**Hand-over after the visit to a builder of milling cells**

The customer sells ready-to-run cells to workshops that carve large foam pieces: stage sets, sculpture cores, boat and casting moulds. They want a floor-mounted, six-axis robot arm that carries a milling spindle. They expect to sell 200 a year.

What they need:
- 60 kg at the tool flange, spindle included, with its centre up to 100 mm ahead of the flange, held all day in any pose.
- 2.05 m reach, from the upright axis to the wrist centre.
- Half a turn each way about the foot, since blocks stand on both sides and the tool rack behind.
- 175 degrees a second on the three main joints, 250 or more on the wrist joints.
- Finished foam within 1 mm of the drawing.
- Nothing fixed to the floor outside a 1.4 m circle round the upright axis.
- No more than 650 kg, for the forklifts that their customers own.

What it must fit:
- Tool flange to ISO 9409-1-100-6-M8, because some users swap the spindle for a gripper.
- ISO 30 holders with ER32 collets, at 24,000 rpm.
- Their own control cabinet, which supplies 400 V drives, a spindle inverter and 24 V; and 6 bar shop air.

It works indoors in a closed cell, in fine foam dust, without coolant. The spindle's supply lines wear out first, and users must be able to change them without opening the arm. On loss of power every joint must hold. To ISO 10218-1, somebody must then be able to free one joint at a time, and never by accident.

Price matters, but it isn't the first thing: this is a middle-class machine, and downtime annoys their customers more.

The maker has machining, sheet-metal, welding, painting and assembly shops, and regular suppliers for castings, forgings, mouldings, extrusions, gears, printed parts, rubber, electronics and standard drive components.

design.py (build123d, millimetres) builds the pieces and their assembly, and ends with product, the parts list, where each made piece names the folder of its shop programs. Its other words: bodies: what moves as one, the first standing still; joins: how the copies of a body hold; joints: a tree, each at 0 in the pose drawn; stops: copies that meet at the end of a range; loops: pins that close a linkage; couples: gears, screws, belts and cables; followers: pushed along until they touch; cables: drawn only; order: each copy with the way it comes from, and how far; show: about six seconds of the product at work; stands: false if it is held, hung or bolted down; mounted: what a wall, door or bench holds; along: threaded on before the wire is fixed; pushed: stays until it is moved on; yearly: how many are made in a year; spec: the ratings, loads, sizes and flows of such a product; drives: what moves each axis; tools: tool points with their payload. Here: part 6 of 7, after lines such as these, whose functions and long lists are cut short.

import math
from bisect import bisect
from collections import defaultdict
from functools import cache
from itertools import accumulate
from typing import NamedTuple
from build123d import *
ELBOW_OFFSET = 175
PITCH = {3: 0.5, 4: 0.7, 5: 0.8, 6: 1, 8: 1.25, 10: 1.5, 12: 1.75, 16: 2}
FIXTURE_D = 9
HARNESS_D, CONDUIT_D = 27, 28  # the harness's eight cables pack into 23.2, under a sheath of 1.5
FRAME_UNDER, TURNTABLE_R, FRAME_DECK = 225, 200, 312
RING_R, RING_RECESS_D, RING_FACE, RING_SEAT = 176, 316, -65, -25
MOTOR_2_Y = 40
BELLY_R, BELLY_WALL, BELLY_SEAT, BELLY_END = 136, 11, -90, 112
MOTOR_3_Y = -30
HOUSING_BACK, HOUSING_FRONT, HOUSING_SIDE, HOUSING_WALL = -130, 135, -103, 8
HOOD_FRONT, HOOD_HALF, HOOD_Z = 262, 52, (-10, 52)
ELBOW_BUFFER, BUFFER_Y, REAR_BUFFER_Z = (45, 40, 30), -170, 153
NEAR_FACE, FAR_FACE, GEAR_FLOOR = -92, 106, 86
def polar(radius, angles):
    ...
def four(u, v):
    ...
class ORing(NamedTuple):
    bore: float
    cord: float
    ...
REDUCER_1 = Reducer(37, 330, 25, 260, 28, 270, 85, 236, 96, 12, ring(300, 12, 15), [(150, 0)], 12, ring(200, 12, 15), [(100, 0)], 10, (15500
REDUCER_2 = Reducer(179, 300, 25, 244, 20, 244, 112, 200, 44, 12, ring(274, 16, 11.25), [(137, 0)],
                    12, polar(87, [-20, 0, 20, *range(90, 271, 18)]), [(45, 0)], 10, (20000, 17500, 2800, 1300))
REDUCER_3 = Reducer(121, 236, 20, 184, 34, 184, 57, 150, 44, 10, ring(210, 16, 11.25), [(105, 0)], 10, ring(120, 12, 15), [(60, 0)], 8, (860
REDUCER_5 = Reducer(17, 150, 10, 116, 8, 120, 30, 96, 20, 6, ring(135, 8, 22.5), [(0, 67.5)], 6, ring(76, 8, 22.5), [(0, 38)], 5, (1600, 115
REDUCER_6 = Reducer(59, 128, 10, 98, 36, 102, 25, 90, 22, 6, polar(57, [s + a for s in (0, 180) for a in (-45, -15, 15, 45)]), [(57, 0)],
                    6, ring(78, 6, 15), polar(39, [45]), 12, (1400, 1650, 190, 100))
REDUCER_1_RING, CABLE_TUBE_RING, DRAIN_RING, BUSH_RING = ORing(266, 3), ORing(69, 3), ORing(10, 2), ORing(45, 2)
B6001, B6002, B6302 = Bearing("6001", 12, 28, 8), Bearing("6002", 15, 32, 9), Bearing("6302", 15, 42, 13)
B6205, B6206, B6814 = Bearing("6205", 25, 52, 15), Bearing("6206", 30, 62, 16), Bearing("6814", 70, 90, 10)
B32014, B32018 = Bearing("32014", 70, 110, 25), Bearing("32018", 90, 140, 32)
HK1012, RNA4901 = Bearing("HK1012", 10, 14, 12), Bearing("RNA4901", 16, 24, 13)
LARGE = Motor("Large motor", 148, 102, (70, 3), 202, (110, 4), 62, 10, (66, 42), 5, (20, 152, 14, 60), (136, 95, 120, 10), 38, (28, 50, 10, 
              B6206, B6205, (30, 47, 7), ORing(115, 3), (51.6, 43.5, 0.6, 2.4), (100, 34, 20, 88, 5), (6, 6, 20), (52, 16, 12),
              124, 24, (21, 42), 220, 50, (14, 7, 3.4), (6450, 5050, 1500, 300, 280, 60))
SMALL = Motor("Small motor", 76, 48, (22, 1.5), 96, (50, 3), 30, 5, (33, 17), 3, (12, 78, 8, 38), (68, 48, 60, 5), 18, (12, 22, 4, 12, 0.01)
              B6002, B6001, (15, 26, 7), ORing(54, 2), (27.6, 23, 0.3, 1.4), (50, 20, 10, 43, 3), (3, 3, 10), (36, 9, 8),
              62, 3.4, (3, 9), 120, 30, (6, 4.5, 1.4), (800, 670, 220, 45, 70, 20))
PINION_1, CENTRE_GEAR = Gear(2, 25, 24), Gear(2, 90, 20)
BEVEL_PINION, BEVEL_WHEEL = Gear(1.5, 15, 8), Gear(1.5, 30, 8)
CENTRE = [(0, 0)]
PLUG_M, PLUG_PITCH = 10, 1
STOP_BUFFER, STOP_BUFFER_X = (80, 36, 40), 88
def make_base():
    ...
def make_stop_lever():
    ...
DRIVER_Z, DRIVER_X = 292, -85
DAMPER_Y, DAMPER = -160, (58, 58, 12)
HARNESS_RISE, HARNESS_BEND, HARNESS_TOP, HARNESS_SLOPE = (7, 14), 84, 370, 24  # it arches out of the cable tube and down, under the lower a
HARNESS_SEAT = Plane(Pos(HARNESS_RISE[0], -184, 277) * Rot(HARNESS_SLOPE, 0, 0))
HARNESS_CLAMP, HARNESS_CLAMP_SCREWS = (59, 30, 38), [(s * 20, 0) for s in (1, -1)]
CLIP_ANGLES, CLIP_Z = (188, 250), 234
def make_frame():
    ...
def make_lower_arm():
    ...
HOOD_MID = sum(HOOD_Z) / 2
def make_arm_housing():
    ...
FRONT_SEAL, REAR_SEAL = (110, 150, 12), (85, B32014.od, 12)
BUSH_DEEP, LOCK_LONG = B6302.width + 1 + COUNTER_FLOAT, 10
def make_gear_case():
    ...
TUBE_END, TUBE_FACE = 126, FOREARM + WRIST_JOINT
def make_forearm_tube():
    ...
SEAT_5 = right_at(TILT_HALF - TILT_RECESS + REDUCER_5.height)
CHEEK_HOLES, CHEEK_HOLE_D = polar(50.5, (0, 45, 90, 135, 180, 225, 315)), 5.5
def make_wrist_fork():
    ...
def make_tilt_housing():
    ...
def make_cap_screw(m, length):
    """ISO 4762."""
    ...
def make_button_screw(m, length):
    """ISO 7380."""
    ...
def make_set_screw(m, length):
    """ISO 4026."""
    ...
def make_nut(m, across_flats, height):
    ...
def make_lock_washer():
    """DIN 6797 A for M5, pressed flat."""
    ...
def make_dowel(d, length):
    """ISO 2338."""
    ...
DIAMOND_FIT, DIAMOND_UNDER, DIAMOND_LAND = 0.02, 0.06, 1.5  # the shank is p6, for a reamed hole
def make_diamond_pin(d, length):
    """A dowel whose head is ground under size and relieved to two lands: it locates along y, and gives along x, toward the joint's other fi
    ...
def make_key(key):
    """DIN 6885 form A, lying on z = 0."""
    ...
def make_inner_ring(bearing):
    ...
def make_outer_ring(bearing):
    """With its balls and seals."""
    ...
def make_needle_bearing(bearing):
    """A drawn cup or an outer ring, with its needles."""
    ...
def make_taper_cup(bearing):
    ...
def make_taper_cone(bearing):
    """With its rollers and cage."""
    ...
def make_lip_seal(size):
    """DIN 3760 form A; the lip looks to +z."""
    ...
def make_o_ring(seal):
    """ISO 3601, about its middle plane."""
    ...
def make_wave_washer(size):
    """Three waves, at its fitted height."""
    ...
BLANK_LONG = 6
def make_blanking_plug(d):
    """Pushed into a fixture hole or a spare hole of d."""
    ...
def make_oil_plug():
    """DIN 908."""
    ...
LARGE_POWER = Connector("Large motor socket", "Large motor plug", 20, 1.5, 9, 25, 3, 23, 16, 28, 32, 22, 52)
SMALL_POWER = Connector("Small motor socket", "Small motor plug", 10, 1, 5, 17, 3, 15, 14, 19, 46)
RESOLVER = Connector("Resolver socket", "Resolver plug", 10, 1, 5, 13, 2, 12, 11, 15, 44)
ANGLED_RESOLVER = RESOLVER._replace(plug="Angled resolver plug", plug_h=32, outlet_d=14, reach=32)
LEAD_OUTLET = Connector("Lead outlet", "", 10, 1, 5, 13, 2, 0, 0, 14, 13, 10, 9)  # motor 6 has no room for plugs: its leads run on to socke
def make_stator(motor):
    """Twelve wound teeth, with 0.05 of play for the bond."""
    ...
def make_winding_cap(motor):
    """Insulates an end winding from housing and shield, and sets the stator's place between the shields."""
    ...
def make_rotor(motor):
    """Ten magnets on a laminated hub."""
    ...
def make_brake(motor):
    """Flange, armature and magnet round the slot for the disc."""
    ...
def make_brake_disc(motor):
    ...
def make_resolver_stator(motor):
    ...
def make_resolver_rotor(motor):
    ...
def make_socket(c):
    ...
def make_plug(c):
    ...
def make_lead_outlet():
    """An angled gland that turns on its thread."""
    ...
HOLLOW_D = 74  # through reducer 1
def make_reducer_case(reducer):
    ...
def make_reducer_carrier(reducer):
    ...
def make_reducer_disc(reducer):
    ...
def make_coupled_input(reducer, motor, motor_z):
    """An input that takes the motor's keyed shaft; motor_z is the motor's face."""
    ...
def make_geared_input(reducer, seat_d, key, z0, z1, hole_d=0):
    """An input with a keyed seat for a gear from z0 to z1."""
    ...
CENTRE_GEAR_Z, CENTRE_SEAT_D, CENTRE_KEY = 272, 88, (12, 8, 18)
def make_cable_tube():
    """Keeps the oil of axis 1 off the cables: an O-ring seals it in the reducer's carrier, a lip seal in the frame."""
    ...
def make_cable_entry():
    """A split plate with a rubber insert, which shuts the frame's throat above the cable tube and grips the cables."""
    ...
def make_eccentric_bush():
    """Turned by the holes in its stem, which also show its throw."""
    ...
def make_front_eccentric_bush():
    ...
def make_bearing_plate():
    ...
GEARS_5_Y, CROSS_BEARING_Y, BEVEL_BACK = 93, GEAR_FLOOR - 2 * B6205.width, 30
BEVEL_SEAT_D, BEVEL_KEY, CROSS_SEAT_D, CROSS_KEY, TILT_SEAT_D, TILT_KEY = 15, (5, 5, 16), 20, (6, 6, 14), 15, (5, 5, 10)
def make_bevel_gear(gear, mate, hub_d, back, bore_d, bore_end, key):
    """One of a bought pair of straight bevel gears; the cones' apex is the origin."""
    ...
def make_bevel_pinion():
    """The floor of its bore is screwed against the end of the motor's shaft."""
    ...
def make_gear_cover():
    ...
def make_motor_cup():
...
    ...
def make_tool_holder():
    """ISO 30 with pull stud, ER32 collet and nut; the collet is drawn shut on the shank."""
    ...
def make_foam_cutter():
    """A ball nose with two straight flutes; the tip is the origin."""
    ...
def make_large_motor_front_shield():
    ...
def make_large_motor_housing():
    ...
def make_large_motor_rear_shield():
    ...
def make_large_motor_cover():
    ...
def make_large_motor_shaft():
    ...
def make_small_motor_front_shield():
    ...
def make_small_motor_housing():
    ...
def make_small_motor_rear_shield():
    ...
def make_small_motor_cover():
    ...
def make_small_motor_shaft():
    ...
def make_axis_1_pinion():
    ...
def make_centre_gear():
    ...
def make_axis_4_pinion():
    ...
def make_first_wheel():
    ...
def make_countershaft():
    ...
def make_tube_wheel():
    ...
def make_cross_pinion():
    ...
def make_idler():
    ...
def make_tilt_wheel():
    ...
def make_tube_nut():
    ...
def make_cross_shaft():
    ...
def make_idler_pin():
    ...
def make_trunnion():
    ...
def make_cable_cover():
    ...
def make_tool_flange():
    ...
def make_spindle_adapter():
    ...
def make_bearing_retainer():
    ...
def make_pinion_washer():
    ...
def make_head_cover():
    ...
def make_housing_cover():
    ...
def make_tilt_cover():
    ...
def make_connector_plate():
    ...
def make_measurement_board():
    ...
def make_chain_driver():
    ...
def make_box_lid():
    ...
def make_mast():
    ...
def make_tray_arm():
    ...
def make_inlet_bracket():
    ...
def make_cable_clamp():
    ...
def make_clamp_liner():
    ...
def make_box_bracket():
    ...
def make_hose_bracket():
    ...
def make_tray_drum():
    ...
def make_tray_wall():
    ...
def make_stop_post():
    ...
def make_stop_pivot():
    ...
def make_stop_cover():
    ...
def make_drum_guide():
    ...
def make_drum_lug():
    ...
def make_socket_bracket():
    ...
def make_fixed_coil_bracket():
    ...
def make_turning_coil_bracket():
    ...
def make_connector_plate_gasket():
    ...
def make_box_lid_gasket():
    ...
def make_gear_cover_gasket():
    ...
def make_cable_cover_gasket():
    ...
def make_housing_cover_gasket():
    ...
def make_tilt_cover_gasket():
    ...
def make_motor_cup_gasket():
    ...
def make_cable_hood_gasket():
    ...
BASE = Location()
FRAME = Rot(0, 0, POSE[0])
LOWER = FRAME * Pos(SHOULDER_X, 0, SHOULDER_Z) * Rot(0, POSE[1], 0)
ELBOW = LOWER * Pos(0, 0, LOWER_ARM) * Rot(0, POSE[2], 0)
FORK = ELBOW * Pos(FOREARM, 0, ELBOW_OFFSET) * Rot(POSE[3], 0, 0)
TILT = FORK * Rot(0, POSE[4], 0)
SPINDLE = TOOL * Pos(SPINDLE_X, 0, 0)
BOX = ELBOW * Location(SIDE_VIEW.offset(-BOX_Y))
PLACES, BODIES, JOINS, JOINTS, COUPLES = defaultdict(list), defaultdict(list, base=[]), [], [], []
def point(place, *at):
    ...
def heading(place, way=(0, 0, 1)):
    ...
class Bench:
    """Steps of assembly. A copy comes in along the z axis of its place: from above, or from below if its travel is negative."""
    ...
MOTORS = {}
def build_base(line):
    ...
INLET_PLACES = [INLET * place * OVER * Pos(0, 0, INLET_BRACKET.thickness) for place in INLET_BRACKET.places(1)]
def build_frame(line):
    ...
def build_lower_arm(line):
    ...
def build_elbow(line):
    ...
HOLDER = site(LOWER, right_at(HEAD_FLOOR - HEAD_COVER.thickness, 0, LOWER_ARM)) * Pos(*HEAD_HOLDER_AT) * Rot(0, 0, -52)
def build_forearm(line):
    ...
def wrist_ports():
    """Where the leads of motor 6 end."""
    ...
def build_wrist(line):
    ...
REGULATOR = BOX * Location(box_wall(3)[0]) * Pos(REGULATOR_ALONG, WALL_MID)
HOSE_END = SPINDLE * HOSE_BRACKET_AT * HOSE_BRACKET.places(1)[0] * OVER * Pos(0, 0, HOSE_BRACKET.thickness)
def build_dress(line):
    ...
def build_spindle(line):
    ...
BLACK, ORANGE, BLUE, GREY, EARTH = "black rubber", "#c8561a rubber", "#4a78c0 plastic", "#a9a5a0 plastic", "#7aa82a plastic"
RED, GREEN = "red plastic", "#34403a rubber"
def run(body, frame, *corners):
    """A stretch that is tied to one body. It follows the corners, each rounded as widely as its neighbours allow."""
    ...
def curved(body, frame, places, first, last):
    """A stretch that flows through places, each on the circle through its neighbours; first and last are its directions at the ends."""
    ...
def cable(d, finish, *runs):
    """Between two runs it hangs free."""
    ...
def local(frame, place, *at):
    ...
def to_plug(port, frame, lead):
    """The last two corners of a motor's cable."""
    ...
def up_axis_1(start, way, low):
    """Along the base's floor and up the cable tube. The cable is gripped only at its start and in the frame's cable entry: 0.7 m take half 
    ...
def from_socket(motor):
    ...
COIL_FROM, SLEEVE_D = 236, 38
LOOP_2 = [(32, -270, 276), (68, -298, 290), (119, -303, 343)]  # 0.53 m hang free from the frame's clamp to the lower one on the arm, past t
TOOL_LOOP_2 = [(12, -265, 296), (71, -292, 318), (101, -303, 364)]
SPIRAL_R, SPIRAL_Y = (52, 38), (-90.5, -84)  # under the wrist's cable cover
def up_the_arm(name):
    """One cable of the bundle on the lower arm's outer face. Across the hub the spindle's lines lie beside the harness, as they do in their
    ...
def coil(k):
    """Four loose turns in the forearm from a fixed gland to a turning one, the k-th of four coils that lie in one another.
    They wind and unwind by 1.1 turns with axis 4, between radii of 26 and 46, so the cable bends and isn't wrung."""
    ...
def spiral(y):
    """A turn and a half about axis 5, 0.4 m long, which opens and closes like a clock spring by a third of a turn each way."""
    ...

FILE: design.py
def arm_cables():
    # From the upper clamp to the hood's gland 0.74 m of the harness hang free, in a spiral wrap. It bows outward along axis 3, so that it bends widely with the elbow folded,
    wrapped = curved("elbow", ELBOW, [(40, -280, -28), (172, -380, -20), (276, -348, 14), (300, -245, 68), (243, -139, 46)], (0.5, -0.8, 0.4), (-0.37, 0.68, -0.6))
    x, y = HARNESS_RISE
    clamped = [tuple(HARNESS_SEAT.from_local_coords((0, v, HARNESS_CLAMP[2] / 2))) for v in (43, -HARNESS_CLAMP[1] / 2)]
    harness = cable(HARNESS_D, "#3b3734 rubber", up_axis_1(from_socket(3), 0, 30),
                    run("frame", FRAME, (x, y, HARNESS_TOP - HARNESS_BEND), (x, y, HARNESS_TOP), (x, -113, HARNESS_TOP), *clamped),
                    curved("frame", FRAME, LOOP_2, (0.65, -0.75, 0.1), (0.4, 0.2, 0.9)), run("lower arm", LOWER, *up_the_arm("harness")), wrapped,
                    run("elbow", ELBOW, *[(HOOD_INLET_X, -HOOD_HALF - HARNESS_GLAND.height - ahead, HOOD_MID) for ahead in (0, -4)]))
    inlet, middle = -HOOD_HALF + HARNESS_GLAND.thread, ELBOW_OFFSET

    def from_hood(x, y, z, end, straight_to=HOUSING_FRONT - 23):
        """Along the hood and through the housing's front wall."""
        return (HOOD_INLET_X + x, inlet, HOOD_MID + z), *[(along, y, HOOD_MID + z) for along in (HOOD_INLET_X + x, straight_to, end)]

    def along_axis_4(x, y, z, end, k, plug):
        """Up from the hood to its fixed gland, through the tube's bore, where a sleeve keeps it off the iron, and through its coil and its turning gland to a plug in the wrist."""
        fixed, turns, turning = coil(k)
        mouth, u, v = local(ELBOW, fixed, 0, 0, COIL_GLAND.height)
        back = 54 - (v - middle) / 2
        return (run("elbow", ELBOW, *from_hood(x, y, z, end), (end, y, end), (back, u, end + 38), (back, u, v), (mouth, u, v)), run("elbow", ELBOW, (TUBE_END, u, v), (TUBE_END + 10, u, v)), turns,
                run("forearm", FORK, *[local(FORK, turning, 0, 0, -COIL_GLAND.thread - ahead) for ahead in (0, 7)], *plug))

    cables = [harness, cable(HARNESS_D + 6, "#4a4542 plastic", wrapped), cable(SLEEVE_D, "black plastic", run("elbow", ELBOW, (TUBE_END, 0, middle), (COIL_FROM, 0, middle)))]
    for k, (x, y, s) in enumerate(((-10, -12, 1), (-4, -5, -1))):  # power, then resolver
        d, finish, plug_3 = SMALL.leads[k], (BLACK, GREEN)[k], to_plug(MOTORS[3].ports[k], ELBOW, 45)
        plug_4, (socket, place) = to_plug(MOTORS[4].ports[k], ELBOW, 40), wrist_ports()[k]
        z, outlet, flat = 3.5 * s, to_plug(MOTORS[6].ports[k], TILT, 12), SPIRAL_Y[k]
        cables += [
            cable(LARGE.leads[k], finish, run("elbow", ELBOW, *from_hood(6, 7, 12 * k - 3, plug_3[0][0], HOUSING_FRONT), *plug_3)),
            cable(d, finish, run("elbow", ELBOW, *from_hood(x, y, -7, 79), (79, y, 78), (20, y, 126), (plug_4[0][0], y, 190), *plug_4)),
            cable(d, finish, *along_axis_4(x, y, 0, 86, 3 * k, [local(FORK, MOTORS[5].ports[k][1], 0, 4 * s, 88), *to_plug(MOTORS[5].ports[k], FORK, 12)])),
            cable(d, finish, *along_axis_4(x, y, 7, 93, k + 1, to_plug((socket, place), FORK, 7))),
            cable(d, finish, run("forearm", FORK, local(FORK, place, 0, 0, -socket.thread), local(FORK, place, 0, 0, -20), (-352, -43.5, z), (-192, -44, z), (-160, -61, z - 16), (-125, -76, z - 25), (-66, -80, z - 25)),
                  spiral(flat), run("tilt", TILT, (-10, flat, SPIRAL_R[1]), (-31, flat, SPIRAL_R[1]), (-31, flat, 0), (10, flat, 0), (10, -44.5, z), (-72, -44.5, z), (-88, -44.5, z), *outlet))]
    return cables


def through_the_chain(z):
    """Stations along the chain's middle line."""
    arcs = chain_path()
    return [["base", point(BASE, *(arc @ (k / n) + Vector(0, 0, z))), heading(BASE, arc % (k / n))] for arc, n in zip(arcs, (3, 3, 4)) for k in range(arc is not arcs[0], n + 1)]


CONDUIT_BOW = [(150, -265, 16), (192, -302, 74)]  # in the elbow's frame


def tool_cables():
    def in_box(hole, depth, u=0, v=0):
        return local(BOX, BOX * wall_place(hole), u, v, -depth)

    def moved(at, u=0, v=0, h=0):
        return at[0] + u, at[1] + v, at[2] + h

    def in_conduit(u, v):
        """From the swivel holder beside axis 3 to the gland under the box, in a bow of 0.29 m; the axis needs 0.265 at most."""
        bow = [*[moved(at, -share * u, -v, (1.2 - share) * u) for at, share in zip(CONDUIT_BOW, (0.3, 1))], local(ELBOW, BOX * wall_place(0), -u, v, CONDUIT_GLAND.height)]
        return run("lower arm", HOLDER, *[(HOLDER_LONG / 2 + ahead, u, HOLDER_AXIS + v) for ahead in (0, 3)]), curved("elbow", ELBOW, bow, (1, -0.6, 0.4), (0, 0, 1))

    def in_hose(u, v):
        """From the gland at the box's front, in a loop, through the guide on the mast and down to the spindle.
        The wrist draws up to 0.6 m out of the loop, whose weight takes it back; the controller keeps axes 4 and 6 within half a turn each way while the hose is on."""
        clip = HOUSING_SIDE - MAST.thickness - GUIDE_AXIS[1], MAST_CLIP[1] + GUIDE_AXIS[0]
        way = [(290, -304, 385), (342, -278, 291), (377, -253, 162), (410, -232, 50), (492, -195, 45), (480, -165, 217), (454, -151, 370), (488, -143, 490),
               (570, *clip), (MAST_CLIP[0] + 30, *clip)]
        return (run("elbow", ELBOW, local(ELBOW, BOX * wall_place(2), u, v, CONDUIT_GLAND.height), *[moved(at, 0, -v, u) for at in way]),
                run("tool", HOSE_END, *[(u, v, CONDUIT_GLAND.height + ahead) for ahead in (20, 0)]))

    def round_the_frame(up, out):
        """Through both clips, outside the stop post, and onto the harness's back in the loop."""
        (first, last), r, z = CLIP_ANGLES, TURNTABLE_R + CLIP_AXIS[1], CLIP_Z + CLIP_AXIS[0]
        rim = [(*polar(r + bow, [angle])[0], z) for angle, bow in ((first - 2, 0), (first + 2, 0), (first + 22, 8), (last - 20, 10), (last - 2, 0), (last + 2, 0))]
        middle = curved("frame", FRAME, rim, *[(*polar(1, [angle + 90])[0], 0) for angle in (first - 1, last + 1)]) + curved("frame", FRAME, TOOL_LOOP_2, (0.8, -0.5, 0.2), (0.35, 0.1, 0.9))
        return [[body, point(Pos(Vector(at) + side * out + side.cross(Vector(way)) * up)), way] for body, at, way in middle for side in [Vector(way).cross(Vector(0, 0, 1)).normalized()]]

    (x_t, z_t), (x_v, z_v) = TERMINALS_AT, VALVES_AT
    supply = []
    for (d, finish, z, lane, name, (u, v), ending), inlet, (_, fitting, _) in zip((
            (13, ORANGE, 240, 0, "power", (0, 5.5), [in_box(0, 58, 0, 5.5), (140, 220, 90), (2, 200, 84), (2, 350, 80), (x_t + 21, 350, 40), (x_t + 21, z_t + 28, 30)]),  # spindle power
            (9, BLACK, 254, 14, "signals", (5, -5.5), [in_box(0, z_t - 165, -5, -5.5), (x_t + 50, z_t, 36)]),  # 24 V and signals
            (8, ORANGE, 265, 25, "air", (-5, -5.5), [in_box(0, 72, 5, -5.5), in_box(6, 70), in_box(6, 12)])), INLET_PLACES, INLETS):  # air
        r = math.hypot(*point(inlet)[:2])
        supply.append(cable(
            d, finish, run("base", BASE, point(inlet, 0, 0, -fitting.thread - fitting.shell), point(inlet, 0, 0, -90), (*polar(r + 10, [80])[0], z), (*polar(CHAIN_OUT + 4, [60])[0], z)), through_the_chain(z),
            run("frame", FRAME, (*polar(CHAIN_IN, [132])[0], z + 8), (*polar(CHAIN_IN, [142])[0], 305 + lane), (*polar(275, [152])[0], 305 + lane), (*polar(240, [162])[0], 280 + lane / 2)),
            round_the_frame(*CLIPPED[name]), run("lower arm", LOWER, *up_the_arm(name), *[local(LOWER, HOLDER, -HOLDER_LONG / 2 - back, u, HOLDER_AXIS + v) for back in (40, 0)]),
            *in_conduit(u, v), run("elbow", BOX, in_box(0, CONDUIT_GLAND.thread, -u, v), *ending)))
    to_spindle = [
        cable(d, finish, run("elbow", BOX, *start, in_box(2, 50, u, v), in_box(2, CONDUIT_GLAND.thread, u, v)), *in_hose(u, v),
              run("tool", SPINDLE, local(SPINDLE, HOSE_END, u, v, -CONDUIT_GLAND.thread), (x, SPINDLE_HALF + HOSE_RISE, z), (x, BLOCK_HALF - 20, z)))
        for (d, finish, (u, v), start), (_, x, z) in zip((
            (11, "#6f8f5a plastic", (0, 6), [(x_t + 50, z_t + 14, 36)]),  # spindle power and earth
            (6, BLUE, (5, -4), [(x_v + 60, z_v, 14), (x_v + 100, z_v, 14), (x_v + 70, 270, 62)]),  # air for the tool release
            (7, "white plastic", (-5, -4), [(x_t + 50, z_t + 22, 22)]),  # eight cores: 24 V and 0 V for fan and sensors, thermal switch, three sensor signals, one spare
            (4, BLUE, (9, 3), [(x_v + 60, z_v - 10, 9), (x_v + 106, z_v - 10, 9), (x_v + 100, 270, 20)]),  # air that cleans the taper
            (4, BLUE, (-9, 3), [(x_v + 60, z_v - 10, 22), (x_v + 76, z_v - 10, 22), (x_v + 64, 270, 26)])), BLOCK_PORTS)]  # sealing air for the nose
    sensor_leads = [cable(2, GREY, run("tool", SPINDLE, (*rim, z), (*down, z), (*down, LEAD_WAY_Z), (SPINDLE_HALF + 8, down[1], LEAD_WAY_Z)))
                    for angle, z in SENSORS for rim, down in [[polar(r, [angle])[0] for r in (CYLINDER_D / 2, AIR_WAY_R)]]]
    regulator = [local(BOX, REGULATOR, s * (REGULATOR_HALF + ahead), 0, REGULATOR_AXIS) for s in (1, -1) for ahead in (0, 30)]
    return [
        *supply, *to_spindle, *sensor_leads,
        cable(CONDUIT_D, "#34312f plastic", *in_conduit(0, 0)),
        cable(HOSE_D, GREY, *in_hose(0, 0)),
        cable(3, EARTH, run("elbow", BOX, (BOX_EARTH_AT[0], z_t + 28, 28), (*BOX_EARTH_AT, 28), (*BOX_EARTH_AT, 12))),
        cable(4, GREY, run("elbow", BOX, (x_t - 20, z_t - 28, 40), (x_t - 20, z_v + 20, 40))),
        cable(4, GREY, run("elbow", BOX, (x_t + 55, z_t - 14, 10), (SWITCH_AT[0] - 15, z_t - 14, 10))),
        cable(4, BLUE, run("elbow", BOX, (x_v + 60, z_v + 8, 23), (SWITCH_AT[0], z_v + 8, 23), (SWITCH_AT[0], SWITCH_AT[1] - 21, 23))),
        cable(8, BLUE, run("elbow", BOX, (x_v + 60, z_v + 15, 10), (x_v + 102, z_v + 15, 10), in_box(1, 36), in_box(1, AIR_UNION.thread))),
        cable(8, BLUE, run("elbow", BOX, in_box(6, -AIR_UNION.height), in_box(6, -75), moved(regulator[3], 25, 45), moved(regulator[3], 25), regulator[2])),
        cable(8, BLUE, run("elbow", BOX, regulator[0], moved(regulator[1], -25), moved(regulator[1], -25, 60, 20), in_box(5, -92), in_box(5, -AIR_UNION.height))),
        cable(8, BLUE, run("elbow", BOX, in_box(5, 12), in_box(5, 50), (-20, z_v, 14), (x_v - 60, z_v, 14))),
        cable(8, BLACK, run("elbow", BOX, (x_v - 60, z_v - 14, 14), (-2, z_v - 14, 14), in_box(7, 40), in_box(7, AIR_UNION.thread)))]  # the valves' exhaust


# ======================================================================== The whole robot
LINE = Bench("robot", "base")
for build in (build_base, build_frame, build_lower_arm, build_elbow, build_forearm, build_wrist, build_dress, build_spindle):
    build(LINE)


def copies(piece, shape):
    return [place * shape for place in PLACES[piece]]


if __name__ == "__main__":
    assembly = Compound(children=[
        *copies("Base", make_base()),  # Base
        *copies("Drain plug", make_set_screw(PLUG_M, 8)),  # Drain plug
        *copies("Stop pivot", make_stop_pivot()),  # Stop pivot
        *copies("Stop lever", make_stop_lever()),  # Stop lever
        *copies("Stop damper", make_damper(STOP_BUFFER)),  # Stop damper
        *copies("Stop cover", make_stop_cover()),  # Stop cover
        *copies("Cable tube", make_cable_tube()),  # Cable tube
        *copies("Connector plate", make_connector_plate()),  # Connector plate
        *copies("Connector plate gasket", make_connector_plate_gasket()),  # Connector plate gasket
        *copies("Standoff", make_standoff()),  # Standoff
        *copies("Earth stud", make_stud()),  # Earth stud
        *copies("Lock washer", make_lock_washer()),  # Lock washer
        *copies("Power socket", make_power_socket()),  # Power socket
        *copies("Round socket", make_bulkhead(ROUND_SOCKET)),  # Round socket
        *copies("Tool socket", make_bulkhead(TOOL_SOCKET)),  # Tool socket
        *copies("Signal socket", make_bulkhead(SIGNAL_SOCKET)),  # Signal socket
        *copies("Release socket", make_bulkhead(RELEASE_SOCKET)),  # Release socket
        *copies("Brake release button", make_push_button()),  # Brake release button
        *copies("Button guard", make_button_guard()),  # Button guard
        *copies("Measurement board", make_measurement_board()),  # Measurement board
        *copies("Tray arm", make_tray_arm()),  # Tray arm
        *copies("Tray floor", make_tray_floor()),  # Tray floor
        *copies("Tray drum", make_tray_drum()),  # Tray drum
        *copies("Drum guide", make_drum_guide()),  # Drum guide
        *copies("Drum lug", make_drum_lug()),  # Drum lug
        *copies("Tray wall", make_tray_wall()),  # Tray wall
        *copies("Inlet bracket", make_inlet_bracket()),  # Inlet bracket
        *copies("Air union", make_bulkhead(AIR_UNION)),  # Air union
        *copies("Frame", make_frame()),  # Frame
        *copies("Stop post", make_stop_post()),  # Stop post
        *copies("Cable entry", make_cable_entry()),  # Cable entry
        *copies("Reducer 1 case", make_reducer_case(REDUCER_1)),  # Reducer 1 case
        *copies("Reducer 1 carrier", make_reducer_carrier(REDUCER_1)),  # Reducer 1 carrier
        *copies("Reducer 1 input", make_geared_input(REDUCER_1, CENTRE_SEAT_D, CENTRE_KEY, FRAME_UNDER - CENTRE_GEAR_Z - CENTRE_GEAR.width, FRAME_UNDER - CENTRE_GEAR_Z, HOLLOW_D)),  # Reducer 1 input
        *copies("Reducer 1 disc", make_reducer_disc(REDUCER_1)),  # Reducer 1 disc
        *copies("Centre gear", make_centre_gear()),  # Centre gear
        *copies("Oil plug", make_oil_plug()),  # Oil plug
        *copies("Large motor shaft", make_large_motor_shaft()),  # Large motor shaft
        *copies("Large motor rotor", make_rotor(LARGE)),  # Large motor rotor
        *copies("Large motor housing", make_large_motor_housing()),  # Large motor housing
        *copies("Large motor stator", make_stator(LARGE)),  # Large motor stator
        *copies("Large motor winding cap", make_winding_cap(LARGE)),  # Large motor winding cap
        *copies("Large motor front shield", make_large_motor_front_shield()),  # Large motor front shield
        *copies("Large motor wave washer", make_wave_washer(LARGE.wave)),  # Large motor wave washer
        *copies("Large motor rear shield", make_large_motor_rear_shield()),  # Large motor rear shield
        *copies("Large motor brake", make_brake(LARGE)),  # Large motor brake
        *copies("Large motor brake disc", make_brake_disc(LARGE)),  # Large motor brake disc
        *copies("Large motor resolver stator", make_resolver_stator(LARGE)),  # Large motor resolver stator
        *copies("Large motor resolver rotor", make_resolver_rotor(LARGE)),  # Large motor resolver rotor
        *copies("Large motor cover", make_large_motor_cover()),  # Large motor cover
        *copies("Large motor socket", make_socket(LARGE_POWER)),  # Large motor socket
        *copies("Axis 1 pinion", make_axis_1_pinion()),  # Axis 1 pinion
        *copies("Pinion washer", make_pinion_washer()),  # Pinion washer
        *copies("Large motor plug", make_plug(LARGE_POWER)),  # Large motor plug
        *copies("Cable chain", make_cable_chain()),  # Cable chain
        *copies("Chain end", make_chain_end()),  # Chain end
        *copies("Chain driver", make_chain_driver()),  # Chain driver
        *copies("Reducer 2 case", make_reducer_case(REDUCER_2)),  # Reducer 2 case
        *copies("Reducer 2 carrier", make_reducer_carrier(REDUCER_2)),  # Reducer 2 carrier
        *copies("Reducer 2 input", make_coupled_input(REDUCER_2, LARGE, RING_SEAT - MOTOR_2_Y)),  # Reducer 2 input
        *copies("Reducer 2 disc", make_reducer_disc(REDUCER_2)),  # Reducer 2 disc
        *copies("Lower arm", make_lower_arm()),  # Lower arm
        *copies("Shoulder damper", make_damper(DAMPER, 8)),  # Shoulder damper
        *copies("Elbow damper", make_damper(ELBOW_BUFFER)),  # Elbow damper
        *copies("Arm housing", make_arm_housing()),  # Arm housing
        *copies("Reducer 3 case", make_reducer_case(REDUCER_3)),  # Reducer 3 case
        *copies("Reducer 3 carrier", make_reducer_carrier(REDUCER_3)),  # Reducer 3 carrier
        *copies("Reducer 3 input", make_coupled_input(REDUCER_3, LARGE, BELLY_SEAT - MOTOR_3_Y)),  # Reducer 3 input
        *copies("Reducer 3 disc", make_reducer_disc(REDUCER_3)),  # Reducer 3 disc
        *copies("Motor cup gasket", make_motor_cup_gasket()),  # Motor cup gasket
        *copies("Motor cup", make_motor_cup()),  # Motor cup

        *copies("Head cover", make_head_cover()),  # Head cover
        *copies("Conduit holder", make_conduit_holder()),  # Conduit holder
        *copies("Forearm tube", make_forearm_tube()),  # Forearm tube
        *copies("Gear case", make_gear_case()),  # Gear case
        *copies("Tube wheel", make_tube_wheel()),  # Tube wheel
        *copies("Countershaft", make_countershaft()),  # Countershaft
        *copies("Eccentric bush", make_eccentric_bush()),  # Eccentric bush
        *copies("Front eccentric bush", make_front_eccentric_bush()),  # Front eccentric bush
        *copies("First wheel", make_first_wheel()),  # First wheel
        *copies("Bearing plate", make_bearing_plate()),  # Bearing plate
        *copies("Tube nut", make_tube_nut()),  # Tube nut
        *copies("Small motor shaft", make_small_motor_shaft()),  # Small motor shaft
        *copies("Small motor rotor", make_rotor(SMALL)),  # Small motor rotor
        *copies("Small motor housing", make_small_motor_housing()),  # Small motor housing
        *copies("Small motor stator", make_stator(SMALL)),  # Small motor stator
        *copies("Small motor winding cap", make_winding_cap(SMALL)),  # Small motor winding cap
        *copies("Small motor front shield", make_small_motor_front_shield()),  # Small motor front shield
        *copies("Small motor wave washer", make_wave_washer(SMALL.wave)),  # Small motor wave washer
        *copies("Small motor rear shield", make_small_motor_rear_shield()),  # Small motor rear shield
        *copies("Small motor brake", make_brake(SMALL)),  # Small motor brake
        *copies("Small motor brake disc", make_brake_disc(SMALL)),  # Small motor brake disc
        *copies("Small motor resolver stator", make_resolver_stator(SMALL)),  # Small motor resolver stator
        *copies("Small motor resolver rotor", make_resolver_rotor(SMALL)),  # Small motor resolver rotor
        *copies("Small motor cover", make_small_motor_cover()),  # Small motor cover
        *copies("Small motor socket", make_socket(SMALL_POWER)),  # Small motor socket
        *copies("Axis 4 pinion", make_axis_4_pinion()),  # Axis 4 pinion
        *copies("Small motor plug", make_plug(SMALL_POWER)),  # Small motor plug
        *copies("Resolver socket", make_socket(RESOLVER)),  # Resolver socket
        *copies("Resolver plug", make_plug(RESOLVER)),  # Resolver plug
        *copies("Angled resolver plug", make_plug(ANGLED_RESOLVER)),  # Angled resolver plug
        *copies("Lead outlet", make_lead_outlet()),  # Lead outlet
        *copies("Socket bracket", make_socket_bracket()),  # Socket bracket
        *copies("Fixed coil bracket", make_fixed_coil_bracket()),  # Fixed coil bracket
        *copies("Turning coil bracket", make_turning_coil_bracket()),  # Turning coil bracket
        *copies("Coil gland", make_bulkhead(COIL_GLAND)),  # Coil gland
        *copies("Cable hood", make_cable_hood()),  # Cable hood
        *copies("Harness connector", make_bulkhead(JUNCTION)),  # Harness connector
        *copies("Harness gland", make_bulkhead(HARNESS_GLAND)),  # Harness gland
        *copies("Cable hood gasket", make_cable_hood_gasket()),  # Cable hood gasket
        *copies("Housing cover gasket", make_housing_cover_gasket()),  # Housing cover gasket
        *copies("Housing cover", make_housing_cover()),  # Housing cover
        *copies("Wrist fork", make_wrist_fork()),  # Wrist fork
        *copies("Tilt housing", make_tilt_housing()),  # Tilt housing
        *copies("Reducer 6 case", make_reducer_case(REDUCER_6)),  # Reducer 6 case
        *copies("Reducer 6 carrier", make_reducer_carrier(REDUCER_6)),  # Reducer 6 carrier
        *copies("Reducer 6 input", make_coupled_input(REDUCER_6, SMALL, -REDUCER_6.pilot_h)),  # Reducer 6 input
        *copies("Reducer 6 disc", make_reducer_disc(REDUCER_6)),  # Reducer 6 disc
        *copies("Tilt cover gasket", make_tilt_cover_gasket()),  # Tilt cover gasket
        *copies("Tilt cover", make_tilt_cover()),  # Tilt cover
        *copies("Tool flange", make_tool_flange()),  # Tool flange
        *copies("Trunnion", make_trunnion()),  # Trunnion
        *copies("Reducer 5 case", make_reducer_case(REDUCER_5)),  # Reducer 5 case
        *copies("Reducer 5 carrier", make_reducer_carrier(REDUCER_5)),  # Reducer 5 carrier
        *copies("Reducer 5 input", make_geared_input(REDUCER_5, TILT_SEAT_D, TILT_KEY, SEAT_5.origin.Y - FAR_FACE, SEAT_5.origin.Y - GEARS_5_Y + 2)),  # Reducer 5 input
        *copies("Reducer 5 disc", make_reducer_disc(REDUCER_5)),  # Reducer 5 disc
        *copies("Tilt wheel", make_tilt_wheel()),  # Tilt wheel
        *copies("Cross shaft", make_cross_shaft()),  # Cross shaft
        *copies("Bevel wheel", make_bevel_gear(BEVEL_WHEEL, BEVEL_PINION, 28, BEVEL_BACK, BEVEL_SEAT_D, 0, BEVEL_KEY)),  # Bevel wheel
        *copies("Bearing retainer", make_bearing_retainer()),  # Bearing retainer
        *copies("Cross pinion", make_cross_pinion()),  # Cross pinion
        *copies("Idler pin", make_idler_pin()),  # Idler pin
        *copies("Idler", make_idler()),  # Idler
        *copies("Bevel pinion", make_bevel_pinion()),  # Bevel pinion
        *copies("Gear cover gasket", make_gear_cover_gasket()),  # Gear cover gasket
        *copies("Gear cover", make_gear_cover()),  # Gear cover
        *copies("Cable cover gasket", make_cable_cover_gasket()),  # Cable cover gasket
        *copies("Cable cover", make_cable_cover()),  # Cable cover
        *copies("Harness clamp", make_harness_clamp()),  # Harness clamp
        *copies("Cable clip", make_cable_clip()),  # Cable clip
        *copies("Clamp liner", make_clamp_liner()),  # Clamp liner
        *copies("Cable clamp", make_cable_clamp()),  # Cable clamp
        *copies("Cable tie", make_cable_tie(BUNDLE_SECTION)),  # Cable tie
        *copies("Small cable tie", make_cable_tie(SMALL_TIE_SECTION)),  # Small cable tie
        *copies("Mast", make_mast()),  # Mast
        *copies("Hose guide", make_hose_guide()),  # Hose guide
        *copies("Box bracket", make_box_bracket()),  # Box bracket
        *copies("Elbow box", make_elbow_box()),  # Elbow box
        *copies("Corner seam 90", make_corner_seam(0)),  # Corner seam 90
        *copies("Corner seam 38", make_corner_seam(2)),  # Corner seam 38
        *copies("Corner seam 52", make_corner_seam(3)),  # Corner seam 52
        *copies("Air regulator", make_air_regulator()),  # Air regulator
        *copies("Conduit gland", make_bulkhead(CONDUIT_GLAND)),  # Conduit gland
        *copies("Air elbow", make_air_elbow()),  # Air elbow
        *copies("Exhaust silencer", make_exhaust_silencer()),  # Exhaust silencer
        *copies("Terminal strip", make_terminal_strip()),  # Terminal strip
        *copies("Valve island", make_valve_island()),  # Valve island
        *copies("Pressure switch", make_pressure_switch()),  # Pressure switch
        *copies("Lid post", make_lid_post()),  # Lid post
        *copies("Box lid", make_box_lid()),  # Box lid
        *copies("Box lid gasket", make_box_lid_gasket()),  # Box lid gasket
        *copies("Spindle adapter", make_spindle_adapter()),  # Spindle adapter
        *copies("Spindle plate", make_spindle_plate()),  # Spindle plate
        *copies("Spindle body", make_spindle_body()),  # Spindle body
        *copies("Spindle stator", make_spindle_stator()),  # Spindle stator
        *copies("Spindle release cylinder", make_release_cylinder()),  # Spindle release cylinder
        *copies("Spindle sensor", make_spindle_sensor()),  # Spindle sensor
        *copies("Spindle connector block", make_connector_block()),  # Spindle connector block
        *copies("Spindle shaft", make_spindle_shaft()),  # Spindle shaft
        *copies("Spindle drawbar", make_drawbar()),  # Spindle drawbar
        *copies("Spindle nose bearing outer ring", make_outer_ring(NOSE_BEARING)),  # Spindle nose bearing outer ring
        *copies("Spindle nose bearing inner ring", make_inner_ring(NOSE_BEARING)),  # Spindle nose bearing inner ring
        *copies("Spindle tail bearing outer ring", make_outer_ring(TAIL_BEARING)),  # Spindle tail bearing outer ring
        *copies("Spindle tail bearing inner ring", make_inner_ring(TAIL_BEARING)),  # Spindle tail bearing inner ring
        *copies("Spindle cowl", make_spindle_cowl()),  # Spindle cowl
        *copies("Spindle fan motor", make_fan_motor()),  # Spindle fan motor
        *copies("Spindle fan", make_spindle_fan()),  # Spindle fan
        *copies("Hose bracket", make_hose_bracket()),  # Hose bracket
        *copies("Tool holder", make_tool_holder()),  # Tool holder
        *copies("Foam cutter", make_foam_cutter()),  # Foam cutter
        *copies("Bearing 6001 inner ring", make_inner_ring(B6001)),  # Bearing 6001 inner ring
        *copies("Bearing 6001 outer ring", make_outer_ring(B6001)),  # Bearing 6001 outer ring
        *copies("Bearing 6002 inner ring", make_inner_ring(B6002)),  # Bearing 6002 inner ring
        *copies("Bearing 6002 outer ring", make_outer_ring(B6002)),  # Bearing 6002 outer ring
        *copies("Bearing 6302 inner ring", make_inner_ring(B6302)),  # Bearing 6302 inner ring
        *copies("Bearing 6302 outer ring", make_outer_ring(B6302)),  # Bearing 6302 outer ring
        *copies("Bearing 6205 inner ring", make_inner_ring(B6205)),  # Bearing 6205 inner ring
        *copies("Bearing 6205 outer ring", make_outer_ring(B6205)),  # Bearing 6205 outer ring
        *copies("Bearing 6206 inner ring", make_inner_ring(B6206)),  # Bearing 6206 inner ring
        *copies("Bearing 6206 outer ring", make_outer_ring(B6206)),  # Bearing 6206 outer ring
        *copies("Bearing 6814 inner ring", make_inner_ring(B6814)),  # Bearing 6814 inner ring
        *copies("Bearing 6814 outer ring", make_outer_ring(B6814)),  # Bearing 6814 outer ring
        *copies("Bearing 32014 cone", make_taper_cone(B32014)),  # Bearing 32014 cone
        *copies("Bearing 32014 cup", make_taper_cup(B32014)),  # Bearing 32014 cup
        *copies("Bearing 32018 cone", make_taper_cone(B32018)),  # Bearing 32018 cone
        *copies("Bearing 32018 cup", make_taper_cup(B32018)),  # Bearing 32018 cup
        *copies("Bearing HK1012", make_needle_bearing(HK1012)),  # Bearing HK1012
        *copies("Bearing RNA4901", make_needle_bearing(RNA4901)),  # Bearing RNA4901
        *copies("Blanking plug 5.5", make_blanking_plug(CHEEK_HOLE_D)),  # Blanking plug 5.5
        *copies("Blanking plug 9", make_blanking_plug(FIXTURE_D)),  # Blanking plug 9
        *copies("Button screw M4x10", make_button_screw(4, 10)),  # Button screw M4x10
        *copies("Button screw M4x12", make_button_screw(4, 12)),  # Button screw M4x12
        *copies("Button screw M5x10", make_button_screw(5, 10)),  # Button screw M5x10
        *copies("Button screw M5x12", make_button_screw(5, 12)),  # Button screw M5x12
        *copies("Button screw M5x14", make_button_screw(5, 14)),  # Button screw M5x14
        *copies("Button screw M5x16", make_button_screw(5, 16)),  # Button screw M5x16
        *copies("Button screw M6x12", make_button_screw(6, 12)),  # Button screw M6x12
        *copies("Button screw M6x14", make_button_screw(6, 14)),  # Button screw M6x14
        *copies("Button screw M8x16", make_button_screw(8, 16)),  # Button screw M8x16
        *copies("Button screw M8x35", make_button_screw(8, 35)),  # Button screw M8x35
        *copies("Cap screw M3x8", make_cap_screw(3, 8)),  # Cap screw M3x8
        *copies("Cap screw M3x30", make_cap_screw(3, 30)),  # Cap screw M3x30
        *copies("Cap screw M4x12", make_cap_screw(4, 12)),  # Cap screw M4x12
        *copies("Cap screw M4x16", make_cap_screw(4, 16)),  # Cap screw M4x16
        *copies("Cap screw M4x20", make_cap_screw(4, 20)),  # Cap screw M4x20
        *copies("Cap screw M5x12", make_cap_screw(5, 12)),  # Cap screw M5x12
        *copies("Cap screw M5x20", make_cap_screw(5, 20)),  # Cap screw M5x20
        *copies("Cap screw M5x25", make_cap_screw(5, 25)),  # Cap screw M5x25
        *copies("Cap screw M5x30", make_cap_screw(5, 30)),  # Cap screw M5x30
        *copies("Cap screw M5x50", make_cap_screw(5, 50)),  # Cap screw M5x50
        *copies("Cap screw M6x12", make_cap_screw(6, 12)),  # Cap screw M6x12
        *copies("Cap screw M6x16", make_cap_screw(6, 16)),  # Cap screw M6x16
        *copies("Cap screw M6x20", make_cap_screw(6, 20)),  # Cap screw M6x20
        *copies("Cap screw M6x35", make_cap_screw(6, 35)),  # Cap screw M6x35
        *copies("Cap screw M6x50", make_cap_screw(6, 50)),  # Cap screw M6x50
        *copies("Cap screw M8x20", make_cap_screw(8, 20)),  # Cap screw M8x20
        *copies("Cap screw M8x25", make_cap_screw(8, 25)),  # Cap screw M8x25
        *copies("Cap screw M8x30", make_cap_screw(8, 30)),  # Cap screw M8x30
        *copies("Cap screw M8x35", make_cap_screw(8, 35)),  # Cap screw M8x35
        *copies("Cap screw M8x50", make_cap_screw(8, 50)),  # Cap screw M8x50
        *copies("Cap screw M8x65", make_cap_screw(8, 65)),  # Cap screw M8x65
        *copies("Cap screw M10x25", make_cap_screw(10, 25)),  # Cap screw M10x25
        *copies("Cap screw M10x35", make_cap_screw(10, 35)),  # Cap screw M10x35
        *copies("Cap screw M10x50", make_cap_screw(10, 50)),  # Cap screw M10x50
        *copies("Cap screw M10x120", make_cap_screw(10, 120)),  # Cap screw M10x120
        *copies("Cap screw M12x45", make_cap_screw(12, 45)),  # Cap screw M12x45
        *copies("Cap screw M12x55", make_cap_screw(12, 55)),  # Cap screw M12x55
        *copies("Diamond pin 5x14", make_diamond_pin(5, 14)),  # Diamond pin 5x14
        *copies("Diamond pin 8x20", make_diamond_pin(8, 20)),  # Diamond pin 8x20
        *copies("Diamond pin 10x30", make_diamond_pin(10, 30)),  # Diamond pin 10x30
        *copies("Dowel 8x20", make_dowel(8, 20)),  # Dowel 8x20
        *copies("Dowel 8x55", make_dowel(8, 55)),  # Dowel 8x55
        *copies("Dowel 8x60", make_dowel(8, 60)),  # Dowel 8x60
        *copies("Key 3x3x10", make_key((3, 3, 10))),  # Key 3x3x10
        *copies("Key 4x4x12", make_key((4, 4, 12))),  # Key 4x4x12
        *copies("Key 5x5x16", make_key((5, 5, 16))),  # Key 5x5x16
        *copies("Key 5x5x20", make_key((5, 5, 20))),  # Key 5x5x20
        *copies("Key 6x6x14", make_key((6, 6, 14))),  # Key 6x6x14
        *copies("Key 6x6x20", make_key((6, 6, 20))),  # Key 6x6x20
        *copies("Key 8x7x32", make_key((8, 7, 32))),  # Key 8x7x32
        *copies("Key 12x8x28", make_key((12, 8, 28))),  # Key 12x8x28
        *copies("Lip seal 15x26x7", make_lip_seal((15, 26, 7))),  # Lip seal 15x26x7
        *copies("Lip seal 30x47x7", make_lip_seal((30, 47, 7))),  # Lip seal 30x47x7
        *copies("Lip seal 70x90x10", make_lip_seal((70, 90, 10))),  # Lip seal 70x90x10
        *copies("Lip seal 85x110x12", make_lip_seal((85, 110, 12))),  # Lip seal 85x110x12
        *copies("Lip seal 110x150x12", make_lip_seal(FRONT_SEAL)),  # Lip seal 110x150x12
        *copies("Lock nut M10", make_lock_nut(SOCKET_NUT)),  # Lock nut M10
        *copies("Lock nut M12", make_lock_nut(AIR_UNION)),  # Lock nut M12
        *copies("Lock nut M16", make_lock_nut(TOOL_SOCKET)),  # Lock nut M16
        *copies("Lock nut M20", make_lock_nut(ROUND_SOCKET)),  # Lock nut M20
        *copies("Lock nut M32", make_lock_nut(CONDUIT_GLAND)),  # Lock nut M32
        *copies("Lock nut M40", make_lock_nut(HARNESS_GLAND)),  # Lock nut M40
        *copies("Nut M4", make_nut(4, 7, 3.2)),  # Nut M4
        *copies("Nut M5", make_nut(5, 8, 4.7)),  # Nut M5
        *copies("Nut M6", make_nut(6, 10, 5.2)),  # Nut M6
        *copies("Nut M8", make_nut(8, 13, 6.8)),  # Nut M8
        *copies("O-ring 10x2", make_o_ring(DRAIN_RING)),  # O-ring 10x2
        *copies("O-ring 45x2", make_o_ring(BUSH_RING)),  # O-ring 45x2
        *copies("O-ring 54x2", make_o_ring(ORing(54, 2))),  # O-ring 54x2
        *copies("O-ring 69x3", make_o_ring(ORing(69, 3))),  # O-ring 69x3
        *copies("O-ring 115x3", make_o_ring(ORing(115, 3))),  # O-ring 115x3
        *copies("O-ring 266x3", make_o_ring(ORing(266, 3))),  # O-ring 266x3
        *copies("Painted button screw M4x10", make_button_screw(4, 10)),  # Painted button screw M4x10
        *copies("Painted screw M8x70", make_cap_screw(8, 70)),  # Painted screw M8x70
        *copies("Painted screw M12x45", make_cap_screw(12, 45)),  # Painted screw M12x45
        *copies("Set screw M3x6", make_set_screw(3, 6)),  # Set screw M3x6
        *copies("Set screw M4x6", make_set_screw(4, 6)),  # Set screw M4x6
        *copies("Set screw M8x10", make_set_screw(8, LOCK_LONG)),  # Set screw M8x10
        *copies("Tie screw M3x120", make_cap_screw(3, 120)),  # Tie screw M3x120
        *copies("Tie screw M5x220", make_cap_screw(5, 220)),  # Tie screw M5x220
    ])

# ======================================================================== Product
WHITE, STEEL, DARK, PLASTIC = "#eeeadc paint", "steel", "blackened steel", "black plastic"
MADE = {
    ("ductile iron", WHITE): ("Base", "Frame", "Lower arm", "Forearm tube"),
    ("aluminium A356", WHITE): ("Arm housing", "Gear case", "Wrist fork", "Tilt housing"),
    ("aluminium 6061-T6", WHITE): ("Bearing plate", "Gear cover", "Cable cover", *(f"{m.name} {part}" for m in (LARGE, SMALL) for part in ("front shield", "rear shield", "cover"))),
    ("aluminium 6063-T6", WHITE): ("Large motor housing", "Small motor housing"),
    ("aluminium 6061-T6", "anodised aluminium"): ("Spindle adapter", "Spindle plate"),
    ("aluminium 5052-H32", WHITE): ("Head cover", "Housing cover", "Tilt cover"),
    ("aluminium 5052-H32", "aluminium"): ("Mast",),
    ("aluminium 3003-H14", WHITE): ("Motor cup",),
    ("alloy steel 42CrMo4", STEEL): ("Large motor shaft", "Small motor shaft", "Cross shaft", "Idler pin", "Trunnion", "Tool flange", "Stop pivot"),
    ("steel C45", STEEL): ("Cable tube", "Tube nut", "Eccentric bush", "Front eccentric bush"),
    ("steel C45", DARK): ("Stop lever",),
    ("steel C45", WHITE): ("Stop post",),
    ("acetal (POM)", "white plastic"): ("Drum guide",),
    ("case-hardening steel 16MnCr5", STEEL): ("Axis 1 pinion", "Centre gear", "Axis 4 pinion", "First wheel", "Countershaft", "Tube wheel", "Cross pinion", "Idler", "Tilt wheel"),
    ("mild steel S235", WHITE): ("Connector plate", "Tray arm", "Tray floor", "Tray wall", "Chain driver", "Cable clamp", "Box bracket", "Stop cover"),
    ("mild steel S235", STEEL): ("Bearing retainer", "Pinion washer"),
    ("stainless steel 304", "stainless steel"): ("Tray drum", "Inlet bracket", "Elbow box", "Hose bracket", "Drum lug", "Socket bracket", "Fixed coil bracket", "Turning coil bracket"),
    ("rubber NBR", "black rubber"): ["Clamp liner", *(f"{cover} gasket" for cover in ("Gear cover", "Cable cover", "Housing cover", "Tilt cover", "Motor cup", "Cable hood", "Connector plate"))],
    ("foam", "#4a4846 rubber"): ("Box lid gasket",),
    ("acrylic", "clear"): ("Box lid",),
    ("PA12", WHITE): ("Cable hood",),
    ("PA12", "white plastic"): ("Button guard",),
    ("FR4", "green plastic"): ("Measurement board",)}


def thread(d, start, end, male=False, pitch=0):
    return {"male": male, "d": d, "pitch": pitch or PITCH[d], "from": [round(v, 3) for v in start], "to": [round(v, 3) for v in end]}


def tapped(m, points, z0, z1):
    return [thread(m, (u, v, z0), (u, v, z1)) for u, v in points]


def bought(name, material, finish, grams, threads=()):
    return {"bought": name, "material": material, "finish": finish, "grams": grams, **({"threads": list(threads)} if threads else {})}


def standard(piece):
    """The entry of a screw, nut, pin, key, seal, seam, plug or bearing, from its name."""
    kind, _, size = piece.rpartition(" ")
    norm = {"Cap screw": "ISO4762", "Painted screw": "ISO4762", "Button screw": "ISO7380", "Painted button screw": "ISO7380", "Set screw": "ISO4026", "Nut": "ISO4032", "Dowel": "ISO2338", "O-ring": "ORING"}.get(kind)
    if norm:
        finish = {"Cap screw": DARK, "Painted screw": WHITE, "Painted button screw": WHITE}.get(kind)
        return {"bought": f"{norm} {size}", **({"finish": finish} if finish else {})}
    if kind == "Blanking plug":
        return bought(f"silicone blanking plug for a {size} mm hole", "silicone", "#eeeadc rubber", round(float(size) ** 2 * BLANK_LONG * 0.001, 2))
    if kind == "Corner seam":
        return bought(f"black silicone sealant, a bead for a corner of {size} degrees", "silicone", "black rubber", 1)
    if kind == "Diamond pin":
        d, length = map(int, size.split("x"))
        return bought(f"diamond dowel pin {d} p6 x {length}, head {d - DIAMOND_UNDER:g}, hardened and ground", "bearing steel 100Cr6", "ground steel", round(d * d * length * 0.0046, 1))
    if kind == "Tie screw":
        m, length = map(int, size[1:].split("x"))
        return bought(f"motor tie bolt M{m} x {length}, hexagon socket", "steel", DARK, round(m * m * length * 0.0063), [thread(m, (0, 0, 5 * m - length), (0, 0, -length), True)])
    if kind in ("Key", "Lip seal"):
        a, b, c = map(int, size.split("x"))
        if kind == "Key":
            return bought(f"parallel key DIN6885 A {a} x {b} x {c}, steel C45", "steel C45", STEEL, round(a * b * c * 0.0075, 1))
        return bought(f"rotary shaft seal {a} x {b} x {c}, type A, fkm", "rubber FKM", "black rubber", round((b * b - a * a) * c * 0.0017))
    return {"bought": f"BEARING {piece.split()[1]}"}


def motor_parts(motor):
    (amps, _), (outside, inside, sheet, _) = motor.amps, motor.wave
    active = f"frameless servo motor {motor.stator[0]} x {motor.stator[2]}, 400 V, {amps} A, {motor.newton_metres} N m, 5500 rpm"
    brake = f"spring-applied brake {1.25 * motor.newton_metres:g} N m, 24 V, {motor.brake[0]} x {motor.brake[1]}"
    resolver = f"frameless resolver {motor.resolver[0]} x {motor.resolver[1]}, 4 V, 8 kHz, ratio 0.25"
    parts = zip(("stator", "rotor", "brake", "brake disc", "resolver stator", "resolver rotor"), (active, active, brake, brake, resolver, resolver),
                ("copper", DARK, "zinc steel", DARK, "copper", STEEL), motor.grams)
    return {**{f"{motor.name} {part}": bought(name, "steel", finish, grams) for part, name, finish, grams in parts},
            f"{motor.name} winding cap": bought(active, "PBT-GF30", "white plastic", 30 if motor is LARGE else 6),
            f"{motor.name} wave washer": {**bought(f"wave spring washer for bearing {motor.rear.name}, {outside} x {inside} x {sheet}, {100 if motor is LARGE else 40} N", "spring steel", STEEL,
                                                   round((outside ** 2 - inside ** 2) * sheet * 0.0062, 2)), "flexible": True}}


def stem(c):
    return thread(c.m, (0, 0, 0), (0, 0, -c.thread), True, c.pitch)


def connector_parts(c, rating, grams):
    coupling = c.barrel_d, (0, 0, c.collar), (0, 0, c.barrel)
    return {c.socket: bought(f"socket M{c.barrel_d}, keyed, {rating}", "brass", "nickel", grams[0], [stem(c), thread(*coupling, True, 1)]),
            c.plug: bought(f"plug M{c.barrel_d}, keyed, {'angled' if c.reach else 'straight'}, {rating}", "zinc", "nickel", grams[1], [thread(*coupling, False, 1)])}


def reducer_parts(axis, reducer):
    name, m = f"cycloidal reducer {reducer.ratio}:1, {reducer.flange_d} x {reducer.length}, with output bearings and seal", reducer.out_m
    threads = {"carrier": tapped(m, reducer.out_screws, reducer.height, reducer.height - 2 * m) if reducer is not REDUCER_5 else [],
               "case": tapped(SMALL.mount_m, four(SMALL.mount, SMALL.mount), -reducer.pilot_h, 2 * SMALL.mount_m - reducer.pilot_h) if reducer is REDUCER_6 else []}
    return {f"Reducer {axis} {part}": bought(name, "alloy steel 42CrMo4", WHITE if part == "case" else STEEL, grams, threads.get(part, ()))
            for part, grams in zip(("case", "carrier", "disc", "input"), reducer.grams)}


def fitting_thread(fitting, male=True):
    return [thread(fitting.m, (0, 0, 0), (0, 0, -fitting.thread if male else fitting.nut_h), male, fitting.pitch)]


ELECTROSPINDLE = "air-cooled spindle motor 5 kW, 380 V, 24000 rpm, ISO 30, with tool release, thermal switch and 24 V sensors for tool clamped, drawbar open and standstill"
FAN_COWL = "fan motor 24 V, 8 W, with axial impeller 140, cowl and grille"
CHAIN = "rotary cable chain 40 x 60, bend radius 115, 2.3 m, with end brackets and their strain-relief combs"
PRESET_TOOL = "preset tool: ball-nose foam cutter 20 x 180, balanced for 24000 rpm, in an ISO 30 holder with ER32 collet and pull stud"
BEVEL_SET = "straight bevel gear set, module 1.5, 15:30, bored and keyed, teeth hardened"
BOUGHT = {
    **motor_parts(LARGE), **motor_parts(SMALL),
    **connector_parts(LARGE_POWER, "3 phases, earth and brake, for 4 mm2, 630 V, 30 A, 60 A for 10 s", (60, 120)),
    **connector_parts(SMALL_POWER, "3 phases, earth and brake, 630 V, 14 A", (14, 30)),
    **connector_parts(RESOLVER, "8 pins, screened, 30 V", (8, 22)), **connector_parts(ANGLED_RESOLVER, "8 pins, screened, 30 V", (8, 28)),
    "Lead outlet": bought("angled cable gland M10 x 1, low, for cable 4 to 6.5", "brass", "nickel", 12, [stem(LEAD_OUTLET)]),
    **{k: v for axis, r in zip((1, 2, 3, 5, 6), (REDUCER_1, REDUCER_2, REDUCER_3, REDUCER_5, REDUCER_6)) for k, v in reducer_parts(axis, r).items()},
    **{f"Bearing {b.name} {part}": bought(f"{kind} bearing {b.name}, {b.bore} x {b.od} x {b.width}", "bearing steel 100Cr6", "ground steel", grams)
       for b, kind, parts in ((B32018, "taper roller", {"cup": 560, "cone": 1190}), (B32014, "taper roller", {"cup": 270, "cone": 580}),
                              (B6206, "ball", {"outer ring": 135, "inner ring": 65}), (B6814, "ball", {"outer ring": 90, "inner ring": 50}),
                              (B6302, "ball", {"outer ring": 58, "inner ring": 24})) for part, grams in parts.items()},
    f"Bearing {HK1012.name}": bought("drawn cup needle roller bearing HK1012, 10 x 14 x 12", "bearing steel 100Cr6", "ground steel", 5),
    f"Bearing {RNA4901.name}": bought("needle roller bearing RNA4901, without inner ring, 16 x 24 x 13", "bearing steel 100Cr6", "ground steel", 17),
    "Drain plug": bought("taper screw plug DIN 906 M10 x 1", "steel", "zinc steel", 4, [thread(PLUG_M, (0, 0, 0), (0, 0, -8), True, PLUG_PITCH)]),
    "Cable entry": bought("split cable entry plate 74 with rubber insert and rim seal, for five cables, IP65", "PA6", PLASTIC, 80),
    "Bevel pinion": bought(BEVEL_SET, "case-hardening steel 16MnCr5", STEEL, 66),
    "Bevel wheel": bought(BEVEL_SET, "case-hardening steel 16MnCr5", STEEL, 115),
    "Oil plug": bought("screw plug DIN 908 M10 x 1 with seal", "steel", "zinc steel", 7, [thread(PLUG_M, (0, 0, 0), (0, 0, -8), True, PLUG_PITCH)]),
    "Shoulder damper": bought("buffer pad 58 x 58 x 12 on steel plate", "rubber NBR", "#3a3a38 rubber", 110),
    "Elbow damper": bought("polyurethane stop buffer 45 x 40 x 30, 92 Shore A, on steel plate", "TPU", "#ddd2b4 rubber", 90),
    "Stop damper": bought("polyurethane stop buffer 80 x 36 x 40, 92 Shore A, on steel plate", "TPU", "#ddd2b4 rubber", 170),
    "Lock washer": bought("toothed lock washer DIN 6797 A, M5", "spring steel", "zinc steel", 0.2),
    "Standoff": {"bought": f"STANDOFF M3x{BOARD_GAP}"}, "Earth stud": {"bought": "STUD M5x12"},
    "Brake release button": bought("panel push button 12 mm, sealed, change-over contact, 24 V, 2 A", "brass", "nickel", 12, fitting_thread(PUSH_BUTTON)),
    "Power socket": bought("heavy-duty connector 16 B, keyed, 690 V, 9 contacts of 50 A, 9 of 16 A, and 7 for 24 V", "aluminium A380", "grey paint", 320),
    "Round socket": bought("panel connector M23 with back shell, keyed, 3 phases and earth, 630 V, 28 A, IP67", "brass", "nickel", 110, fitting_thread(ROUND_SOCKET)),
    "Tool socket": bought("panel connector M16 with back shell, keyed, 12 pins, 60 V, 3 A, IP67", "brass", "nickel", 45, fitting_thread(TOOL_SOCKET)),
    "Signal socket": bought("panel connector M12, A-coded, 4 pins, 60 V, 4 A, IP67", "brass", "nickel", 18, fitting_thread(SIGNAL_SOCKET)),
    "Release socket": bought("panel connector M12, T-coded, 4 pins, 63 V, 12 A, IP67", "brass", "nickel", 18, fitting_thread(RELEASE_SOCKET)),
    "Harness connector": bought("bulkhead connector M32 for the user's signals, keyed, capped, 60 V", "PA6", PLASTIC, 90, fitting_thread(JUNCTION)),
    "Harness gland": bought("split cable gland M40 with strain relief, for cable 22 to 32, IP67", "PA6", PLASTIC, 45, fitting_thread(HARNESS_GLAND)),
    "Coil gland": bought("cable gland M12 with strain relief, for cable 3.5 to 7", "PA6", PLASTIC, 5, fitting_thread(COIL_GLAND)),
    "Harness clamp": bought("two-part clamp DIN 3015-1 with rubber insert and cover plate, for 27", "PA6", PLASTIC, 70),
    "Cable clip": bought("rubber-lined clip DIN 3016, 23 x 15", "steel", "zinc steel", 14),
    "Conduit gland": bought("swivel conduit gland M32 with sealing insert, IP65", "PA6", PLASTIC, 35, fitting_thread(CONDUIT_GLAND)),
    "Exhaust silencer": bought("exhaust silencer with oil trap, on a push-in bulkhead elbow M12, 8 mm tube", "PBT-GF30", "white plastic", 45, fitting_thread(AIR_UNION)),
    "Air union": bought("push-in bulkhead union M12, 8 mm tube", "brass", "nickel", 20, fitting_thread(AIR_UNION)),
    "Air elbow": bought("push-in bulkhead elbow M12, 8 mm tube", "PBT-GF30", PLASTIC, 20, fitting_thread(AIR_UNION)),
    **{f"Lock nut M{f.m}": bought(f"gland lock nut M{f.m} x {f.pitch}", "brass", "nickel", round((0.87 * f.flats ** 2 - 0.79 * f.m ** 2) * f.nut_h * 0.0085, 1), fitting_thread(f, False))
       for f in (ROUND_SOCKET, TOOL_SOCKET, CONDUIT_GLAND, HARNESS_GLAND, AIR_UNION, SOCKET_NUT)},
    "Cable chain": bought(CHAIN, "PA6-GF30", "#8a8683 plastic", 1500),
    "Chain end": bought(CHAIN, "steel", "zinc steel", 130, tapped(6, DRIVER_PINS, DRIVER_Z, DRIVER_Z - END_BRACKET_T)),
    "Conduit holder": bought("conduit end holder NW 23, on a swivel foot with brass insert M6", "PA6", PLASTIC, 25, tapped(6, CENTRE, 0, 11)),
    "Cable tie": bought("cable tie 4.8 x 200, black", "PA6", PLASTIC, 1),
    "Small cable tie": bought("cable tie 4.8 x 120, black", "PA6", PLASTIC, 0.7),
    "Hose guide": bought("sliding hose guide 32 with trumpet ends, on a swivel foot for M8", "PA6", PLASTIC, 45),
    "Lid post": bought("hexagon spacer M4, tapped both ends", "aluminium 6061-T6", "aluminium", 11, tapped(4, CENTRE, 0, 12) + tapped(4, CENTRE, POST_LONG, POST_LONG - 12)),
    "Terminal strip": bought("two-level terminal strip, 24 ways, 500 V, 32 A", "PA6", "light grey plastic", 280, tapped(4, UNIT_FIX, 0, UNIT_THREAD)),
    "Valve island": bought("valve island, 4 solenoid valves, 24 V, 1 W each", "aluminium 6061-T6", "aluminium", 620, tapped(4, UNIT_FIX, 0, UNIT_THREAD)),
    "Pressure switch": bought("pressure switch 1 to 10 bar, 24 V", "PBT-GF30", "white plastic", 90, tapped(4, SWITCH_FIX, 0, UNIT_THREAD)),
    "Air regulator": bought("air service unit G1/4 with shut-off valve and gauge", "aluminium A380", "#4a4846 paint", 850, tapped(4, REGULATOR_FIX, 0, UNIT_THREAD)),

    "Spindle body": bought(ELECTROSPINDLE, "aluminium 6063-T6", "aluminium", 6600,
                           [*(thread(8, (-SPINDLE_HALF, v, u), (15 - SPINDLE_HALF, v, u)) for u, v in SPINDLE_SCREWS), *tapped(4, COWL_SCREWS, SPINDLE_BACK, SPINDLE_BACK - 12),
                            *(thread(5, (p.X, SPINDLE_HALF, p.Z), (p.X, SPINDLE_HALF - 11, p.Z)) for p in HOSE_BRACKET_SCREWS)]),
    **{f"Spindle {part}": bought(FAN_COWL, material, finish, grams) for part, material, finish, grams in (
        ("cowl", "aluminium A380", "black paint", 1300), ("fan motor", "PBT-GF30", "#d8d2c4 plastic", 120), ("fan", "PBT-GF30", PLASTIC, 70))},
    **{f"Spindle {part}": bought(ELECTROSPINDLE, material, finish, grams) for part, material, finish, grams in (
        ("stator", "steel", "copper", 6300), ("shaft", "alloy steel 42CrMo4", STEEL, 3300), ("drawbar", "alloy steel 42CrMo4", DARK, 350),
        ("release cylinder", "aluminium 6061-T6", "aluminium", 1100), ("sensor", "stainless steel 304", "stainless steel", 5), ("connector block", "aluminium A380", "grey paint", 450),
        ("nose bearing outer ring", "bearing steel 100Cr6", "ground steel", 125), ("nose bearing inner ring", "bearing steel 100Cr6", "ground steel", 65),
        ("tail bearing outer ring", "bearing steel 100Cr6", "ground steel", 75), ("tail bearing inner ring", "bearing steel 100Cr6", "ground steel", 40))},
    "Tool holder": bought(PRESET_TOOL, "case-hardening steel 16MnCr5", STEEL, 850),
    "Foam cutter": bought(PRESET_TOOL, "tool steel O1", STEEL, 350)}
PIECES = {piece: {"folder": piece.lower().replace(" ", "_"), "material": material, "finish": finish} for (material, finish), names in MADE.items() for piece in names}
